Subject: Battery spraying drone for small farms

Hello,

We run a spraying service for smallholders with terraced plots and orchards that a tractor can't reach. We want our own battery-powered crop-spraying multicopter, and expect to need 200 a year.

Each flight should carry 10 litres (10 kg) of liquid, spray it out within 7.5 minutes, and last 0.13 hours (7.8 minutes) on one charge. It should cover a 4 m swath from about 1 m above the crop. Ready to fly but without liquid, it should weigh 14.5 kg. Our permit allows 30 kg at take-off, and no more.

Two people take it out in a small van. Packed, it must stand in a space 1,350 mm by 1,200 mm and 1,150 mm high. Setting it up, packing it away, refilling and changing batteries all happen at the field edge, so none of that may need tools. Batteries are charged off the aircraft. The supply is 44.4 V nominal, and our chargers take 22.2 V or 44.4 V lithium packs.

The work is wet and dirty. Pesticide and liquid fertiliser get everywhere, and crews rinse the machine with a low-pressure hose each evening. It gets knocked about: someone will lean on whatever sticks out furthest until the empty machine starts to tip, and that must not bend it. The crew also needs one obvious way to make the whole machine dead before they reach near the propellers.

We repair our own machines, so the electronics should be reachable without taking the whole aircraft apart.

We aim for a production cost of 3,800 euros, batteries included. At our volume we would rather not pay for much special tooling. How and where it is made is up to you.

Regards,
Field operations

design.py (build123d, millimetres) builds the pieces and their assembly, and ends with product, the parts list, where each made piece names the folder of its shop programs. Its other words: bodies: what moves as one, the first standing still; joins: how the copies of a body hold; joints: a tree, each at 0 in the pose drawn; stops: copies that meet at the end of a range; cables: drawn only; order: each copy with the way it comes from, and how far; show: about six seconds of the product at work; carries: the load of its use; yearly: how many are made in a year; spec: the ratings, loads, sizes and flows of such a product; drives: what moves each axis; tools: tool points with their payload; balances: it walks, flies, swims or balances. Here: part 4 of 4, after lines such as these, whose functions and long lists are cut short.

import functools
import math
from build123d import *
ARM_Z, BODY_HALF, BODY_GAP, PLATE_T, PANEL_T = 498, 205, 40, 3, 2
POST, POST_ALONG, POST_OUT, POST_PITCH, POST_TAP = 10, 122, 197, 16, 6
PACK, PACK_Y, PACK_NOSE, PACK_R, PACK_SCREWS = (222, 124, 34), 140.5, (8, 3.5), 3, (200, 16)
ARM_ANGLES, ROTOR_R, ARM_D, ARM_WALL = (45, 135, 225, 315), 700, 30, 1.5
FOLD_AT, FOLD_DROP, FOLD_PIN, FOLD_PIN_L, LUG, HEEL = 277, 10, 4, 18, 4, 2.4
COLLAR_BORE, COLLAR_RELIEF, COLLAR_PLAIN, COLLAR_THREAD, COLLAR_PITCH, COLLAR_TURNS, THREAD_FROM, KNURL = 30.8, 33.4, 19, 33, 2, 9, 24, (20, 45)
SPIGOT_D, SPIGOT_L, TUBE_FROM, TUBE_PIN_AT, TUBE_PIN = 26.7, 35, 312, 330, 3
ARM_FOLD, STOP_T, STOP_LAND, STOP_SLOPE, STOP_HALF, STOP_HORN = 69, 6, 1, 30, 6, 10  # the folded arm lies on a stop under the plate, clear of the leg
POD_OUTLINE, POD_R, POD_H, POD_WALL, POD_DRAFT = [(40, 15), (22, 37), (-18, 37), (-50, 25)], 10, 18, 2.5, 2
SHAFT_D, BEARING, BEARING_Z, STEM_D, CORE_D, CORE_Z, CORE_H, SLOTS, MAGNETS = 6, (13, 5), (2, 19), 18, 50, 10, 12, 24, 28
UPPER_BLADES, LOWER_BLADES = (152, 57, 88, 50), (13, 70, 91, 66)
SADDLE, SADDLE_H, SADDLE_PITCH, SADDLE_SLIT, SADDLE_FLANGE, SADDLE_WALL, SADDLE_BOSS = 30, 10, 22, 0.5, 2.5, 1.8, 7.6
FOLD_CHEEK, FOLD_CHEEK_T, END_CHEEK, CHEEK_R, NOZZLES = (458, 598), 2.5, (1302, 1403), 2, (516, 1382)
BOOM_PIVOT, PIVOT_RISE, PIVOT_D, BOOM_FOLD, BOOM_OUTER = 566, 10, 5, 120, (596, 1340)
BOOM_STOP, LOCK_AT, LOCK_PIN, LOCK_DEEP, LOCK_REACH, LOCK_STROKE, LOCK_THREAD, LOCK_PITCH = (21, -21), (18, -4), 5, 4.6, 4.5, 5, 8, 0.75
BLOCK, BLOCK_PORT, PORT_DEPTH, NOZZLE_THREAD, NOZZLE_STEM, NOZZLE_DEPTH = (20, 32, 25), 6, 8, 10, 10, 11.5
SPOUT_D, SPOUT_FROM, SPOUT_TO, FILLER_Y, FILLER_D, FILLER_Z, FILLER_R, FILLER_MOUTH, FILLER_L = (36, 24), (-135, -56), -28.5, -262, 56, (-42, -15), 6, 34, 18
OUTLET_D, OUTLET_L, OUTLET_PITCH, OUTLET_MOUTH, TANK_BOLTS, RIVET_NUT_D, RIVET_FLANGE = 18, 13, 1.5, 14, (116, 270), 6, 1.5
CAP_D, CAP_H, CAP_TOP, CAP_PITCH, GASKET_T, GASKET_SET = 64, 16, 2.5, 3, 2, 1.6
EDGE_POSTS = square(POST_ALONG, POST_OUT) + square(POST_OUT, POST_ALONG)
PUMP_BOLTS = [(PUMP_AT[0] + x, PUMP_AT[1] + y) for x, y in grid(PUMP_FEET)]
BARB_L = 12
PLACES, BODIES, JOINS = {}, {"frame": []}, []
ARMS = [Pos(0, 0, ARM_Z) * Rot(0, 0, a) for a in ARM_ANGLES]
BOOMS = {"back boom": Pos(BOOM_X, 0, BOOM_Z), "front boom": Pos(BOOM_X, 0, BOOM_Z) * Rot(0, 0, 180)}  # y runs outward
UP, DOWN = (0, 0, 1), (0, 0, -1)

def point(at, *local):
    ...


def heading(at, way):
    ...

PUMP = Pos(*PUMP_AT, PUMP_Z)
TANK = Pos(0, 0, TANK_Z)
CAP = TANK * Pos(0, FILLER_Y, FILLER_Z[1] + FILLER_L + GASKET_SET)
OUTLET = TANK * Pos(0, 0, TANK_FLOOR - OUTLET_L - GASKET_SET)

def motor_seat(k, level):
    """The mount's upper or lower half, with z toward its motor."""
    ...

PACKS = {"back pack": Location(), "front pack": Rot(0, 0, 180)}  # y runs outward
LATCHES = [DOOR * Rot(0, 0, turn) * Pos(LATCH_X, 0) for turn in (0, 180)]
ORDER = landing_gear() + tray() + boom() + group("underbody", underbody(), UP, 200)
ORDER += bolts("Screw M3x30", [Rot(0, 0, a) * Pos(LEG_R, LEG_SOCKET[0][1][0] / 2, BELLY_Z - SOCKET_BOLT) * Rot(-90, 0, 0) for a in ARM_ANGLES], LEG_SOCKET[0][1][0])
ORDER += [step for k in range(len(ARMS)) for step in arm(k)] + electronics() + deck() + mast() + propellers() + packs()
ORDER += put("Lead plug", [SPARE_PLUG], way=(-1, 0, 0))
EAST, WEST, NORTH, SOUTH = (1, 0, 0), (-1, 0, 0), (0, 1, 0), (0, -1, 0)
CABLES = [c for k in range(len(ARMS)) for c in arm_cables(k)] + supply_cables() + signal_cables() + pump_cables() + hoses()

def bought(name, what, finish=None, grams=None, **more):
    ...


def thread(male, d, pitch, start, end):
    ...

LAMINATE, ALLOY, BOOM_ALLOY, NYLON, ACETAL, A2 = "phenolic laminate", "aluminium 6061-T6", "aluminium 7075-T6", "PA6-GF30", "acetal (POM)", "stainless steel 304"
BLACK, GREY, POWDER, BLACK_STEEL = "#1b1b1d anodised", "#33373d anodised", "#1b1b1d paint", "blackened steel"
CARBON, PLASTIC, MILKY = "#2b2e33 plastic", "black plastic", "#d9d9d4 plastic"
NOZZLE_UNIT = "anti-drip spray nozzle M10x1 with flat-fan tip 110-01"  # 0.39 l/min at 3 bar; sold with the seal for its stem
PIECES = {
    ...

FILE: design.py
    **bought("Strainer", "in-line hose strainer 100 mesh with push-in elbow, 10 to 8", PLASTIC, 28),
    **bought("Outlet fitting", "self-sealing push-in hose fitting M10x1 to 10", PLASTIC, 14, threads=[thread(True, NOZZLE_THREAD, 1, (0, 0, 0), (0, 0, NOZZLE_STEM - 0.5))]),
    **bought("Hose bush", "flanged nylon bush 8 x 10 x 35", PLASTIC, 1.2, material="PA6"),
    **bought("Breather", "push-in EPDM breather and relief valve with roll-over ball, bore 5", "black rubber", 2, material="rubber"),
    **bought("Cable tie", "nylon cable tie 4 x 150", PLASTIC, 0.5), **bought("Hose tee", "push-in hose tee 6-8-6", PLASTIC, 10),
    **{name: bought(name, f"self-sealing stainless {what}", "steel", 2, threads=[thread(True, BLOCK_PORT, 1, (0, 0, 0), (0, 0, -PORT_DEPTH))])[name]
       for name, what in (("Barb", "hose barb M6 to 4"), ("Small barb", "hose barb M6 to 2.5"), ("Port plug", "blanking plug M6"))},
    **bought("Nozzle body", NOZZLE_UNIT, PLASTIC, 26, threads=[thread(True, NOZZLE_THREAD, 1, (0, 0, 0), (0, 0, NOZZLE_STEM))]), **bought("Nozzle cap", NOZZLE_UNIT, "#0f8f5c plastic", 8),
    **bought("Rivet nut", "watertight stainless blind rivet nut M4, knurled, closed end", "steel", 2, set=True, threads=[thread(False, 4, 0.7, (0, 0, RIVET_FLANGE), (0, 0, -14))]),
    **bought("Tank screw", "ISO7380 M4x25", "stainless steel"), **bought("Motor screw", "ISO10642 M3x8", "stainless steel"),
    **bought("Pinch screw", "ISO10642 M3x30", "stainless steel"), **bought("Mast pin", "ISO2338 2x6"),
    **bought("Collar ring", "ORING 30x1.5"), **bought("Root dowel", "ISO2338 4x8"), **bought("Tube pin", "ISO2338 3x6"),
    # The fold's pin alone keeps the arm on, and takes the pull of its thrust: no soft pin may stand in for it
    **bought("Fold pin", "hardened stainless dowel pin ISO 8734 C1, 4 m6 x 18", "stainless steel", 1.7, material="stainless steel 420"),
    **bought("Friction washer", "nylon shim washer 5.3 x 15 x 0.5", PLASTIC, 0.1, material="PA6"), **bought("Washer M4", "ISO7089 M4", BLACK_STEEL, material=A2),
    **bought("Nut M3", "ISO10511 M3", BLACK_STEEL, material=A2), **bought("Nut M4", "ISO10511 M4", BLACK_STEEL, material=A2),
    **bought("Set screw M3x5", "ISO4026 M3x5"), **bought("Set screw M3x8", "ISO4026 M3x8"),
    **{name: {"bought": ("ISO4762 " if name.endswith("cap") else "ISO7380 ") + name.split()[1], "finish": "stainless steel" if name.endswith("bright") else BLACK_STEEL, "material": A2}
       for name in PLACES if name.startswith("Screw")},
}

JOINTS, STOPS, DRIVES, SPIN, CROSSWISE = [], [], [], {}, {}
for k, at in enumerate(ARMS):
    n = k + 1
    across = {f"{level} rotor {n}": (ARM_ANGLES[k] - blades[k]) % 180 - 90 for level, blades in (("upper", UPPER_BLADES), ("lower", LOWER_BLADES))}
    CROSSWISE.update(across)
    # The collar locks it spread; folded, with the blades set crosswise, its weight keeps it on the stop
    JOINTS.append({"name": f"arm fold {n}", "type": "hinge", "on": "frame", "moves": f"arm {n}", "at": point(at, FOLD_AT, 0, -FOLD_DROP), "axis": heading(at, (0, 1, 0)),
                   "range": [0, ARM_FOLD], "after": {f"collar {n}": 360 * COLLAR_TURNS, **across}, "holds_by": [f"Lock collar-{n}", f"Arm root-{n}"]})
    JOINTS.append({"name": f"collar {n}", "type": "screw", "on": f"arm {n}", "moves": f"collar {n}", "at": point(at, TUBE_FROM, 0, 0), "axis": heading(at, (1, 0, 0)),
                   "pitch": COLLAR_PITCH, "range": [0, 360 * COLLAR_TURNS]})
    STOPS += [{"joint": f"arm fold {n}", "at": 0, "between": [f"Arm knuckle-{n}", f"Arm root-{n}"]},
              {"joint": f"arm fold {n}", "at": ARM_FOLD, "between": [f"Lock collar-{n}", f"Fold stop-{n}"]},
              {"joint": f"collar {n}", "at": 360 * COLLAR_TURNS, "between": [f"Lock collar-{n}", f"Arm knuckle-{n}"]}]
    for i, level in enumerate(("upper", "lower")):
        rotor = f"{level} rotor {n}"
        JOINTS.append({"name": rotor, "type": "hinge", "on": f"arm {n}", "moves": rotor, "at": point(motor_seat(k, level), 0, 0, POD_H + CORE_Z), "axis": UP})
        # 0.05 N m an ampere. The eight carry 25 kg at 5,200 rpm and 0.9 N m, and 44 kg at 6,900 rpm and 1.55 N m. These speeds are means:
        # the craft holds its heading when both rotors of a pair take the same torque, so the upper one turns slower and the lower one faster
        DRIVES.append({"joint": rotor, "by": [f"Motor core-{2 * k + i + 1}", f"Motor magnets-{2 * k + i + 1}"], "rated": 1.1, "peak": 1.55, "speed": 41400, "brake": False})
        SPIN[rotor] = 1980 if level == "upper" else -1980

for k, (name, at) in enumerate(BOOMS.items()):
    # It meets the spacer at both ends, and at both the plunger's pin locks it
    JOINTS.append({"name": name + " fold", "type": "hinge", "on": "frame", "moves": name, "at": point(at, 0, BOOM_PIVOT, PIVOT_RISE), "axis": heading(at, (1, 0, 0)),
                   "range": [0, BOOM_FOLD], "after": {name + " lock": LOCK_STROKE}, "holds_by": [f"Plunger pin-{k + 1}", f"Boom knuckle-{k + 1}"]})
    plunger = PLACES["Plunger pin"][k]
    JOINTS.append({"name": name + " lock", "type": "slide", "on": "frame", "moves": name + " lock", "at": point(plunger, 0, 0, 0), "axis": heading(plunger, UP),
                   "range": [0, LOCK_STROKE], "holds_by": [f"Plunger pin-{k + 1}", f"Plunger body-{k + 1}"]})
    STOPS += [{"joint": name + " fold", "at": angle, "between": [f"Boom knuckle-{k + 1}", f"Spacer-{len(PUMP_BOLTS) + k + 1}"]} for angle in (0, BOOM_FOLD)]
for k, (name, side) in enumerate(PACKS.items()):
    latches = {f"{name} latch {i + 1}": (side * latch, 2 * k + i + 1) for i, latch in enumerate(LATCHES)}
    post = 1 + EDGE_POSTS.index(tuple(point(side, -POST_ALONG, POST_OUT, 0)[:2]))
    JOINTS.append({"name": name + " drawer", "type": "slide", "on": "frame", "moves": name, "at": point(side, 0, PACK_Y, ARM_Z), "axis": heading(side, NORTH),
                   "range": [0, PACK[1]], "comes_out": True, "after": dict.fromkeys(latches, 90), "holds_by": [f"Latch key-{2 * k + 1}", f"Post-{post}"]})
    STOPS.append({"joint": name + " drawer", "at": 0, "between": [f"Pack-{k + 1}", f"Pack dock-{k + 1}"]})
    JOINTS += [{"name": latch, "type": "hinge", "on": name, "moves": latch, "at": point(at, 0, 0, 0), "axis": heading(at, UP), "range": [0, 90],
                "holds_by": [f"Latch key-{n}", f"Latch housing-{n}"]} for latch, (at, n) in latches.items()]
JOINTS.append({"name": "pump", "type": "hinge", "on": "frame", "moves": "pump rotor", "at": point(PUMP, 0, 0, 0), "axis": (0, 1, 0)})
DRIVES.append({"joint": "pump", "by": ["Pump-1", "Pump rotor-1"], "rated": 0.06, "peak": 0.15, "speed": 18000, "brake": False})
JOINTS.append({"name": "filler cap", "type": "screw", "on": "frame", "moves": "filler cap", "at": point(CAP, 0, 0, 0), "axis": UP, "pitch": CAP_PITCH, "range": [0, 1440], "comes_out": True})


def all_of(name, value):
    return {joint["name"]: value for joint in JOINTS if name in joint["name"]}


product = {
    "name": "Coaxial eight-rotor crop sprayer",
    "yearly": 200,
    "pieces": PIECES,
    "bodies": BODIES,
    "joins": JOINS,
    "joints": JOINTS,
    "stops": STOPS,
    "drives": DRIVES,
    "tools": [{"on": "Tank-1", "at": point(TANK, 0, 0, -60), "payload_kg": 10}],
    "balances": True,
    "cables": CABLES,
    "order": ORDER,
    "show": [{"move": {**SPIN, "pump": 1980}, "seconds": 2.6, "steady": True},
             {"move": {**{rotor: SPIN[rotor] + CROSSWISE[rotor] for rotor in SPIN}, **all_of("collar", 360 * COLLAR_TURNS), **all_of("lock", LOCK_STROKE), **all_of("latch", 90)},
              "seconds": 0.6},
             {"move": {**all_of("arm fold", ARM_FOLD), **all_of("boom fold", BOOM_FOLD), **all_of("drawer", 90)}, "seconds": 1.3},
             {"move": {**all_of("arm fold", 0), **all_of("boom fold", 0), **all_of("drawer", 0)}, "seconds": 1.3},
             {"move": {**all_of("collar", 0), **all_of("lock", 0), **all_of("latch", 0)}, "seconds": 0.5}],
    "carries": [{"on": ["Tank-1"], "newtons": 100}],
    "spec": {"grams": 14500, "volts": 44.4, "run_hours": 0.13,
             # The tank breathes through its top, and bears only the head of its liquid
             "loads": [{"in": "Tank-1", "bar": 0.02}, {"in": "Filler cap-1", "bar": 0.02}, {"in": "Nozzle block-1", "bar": 4.8},
                       {"on": "Motor mount-1", "newtons": 108, "way": UP, "at": point(motor_seat(0, "upper"), 0, 0, POD_H)}],  # a pair's full thrust
             "flows": [{"of": "water", "bar": 0.02, "in": point(TANK, 0, FILLER_Y, SPOUT_TO), "out": point(OUTLET, 0, 0, -37), "bore": 6},
                       {"of": "water", "bar": 4.8, "in": point(BOOMS["front boom"], 0, NOZZLES[1] - BLOCK[1] / 2 - BARB_L + 2, 0),
                        "out": point(BOOMS["front boom"], 0, NOZZLES[1], -SADDLE / 2 - 85), "bore": 1}]},
}
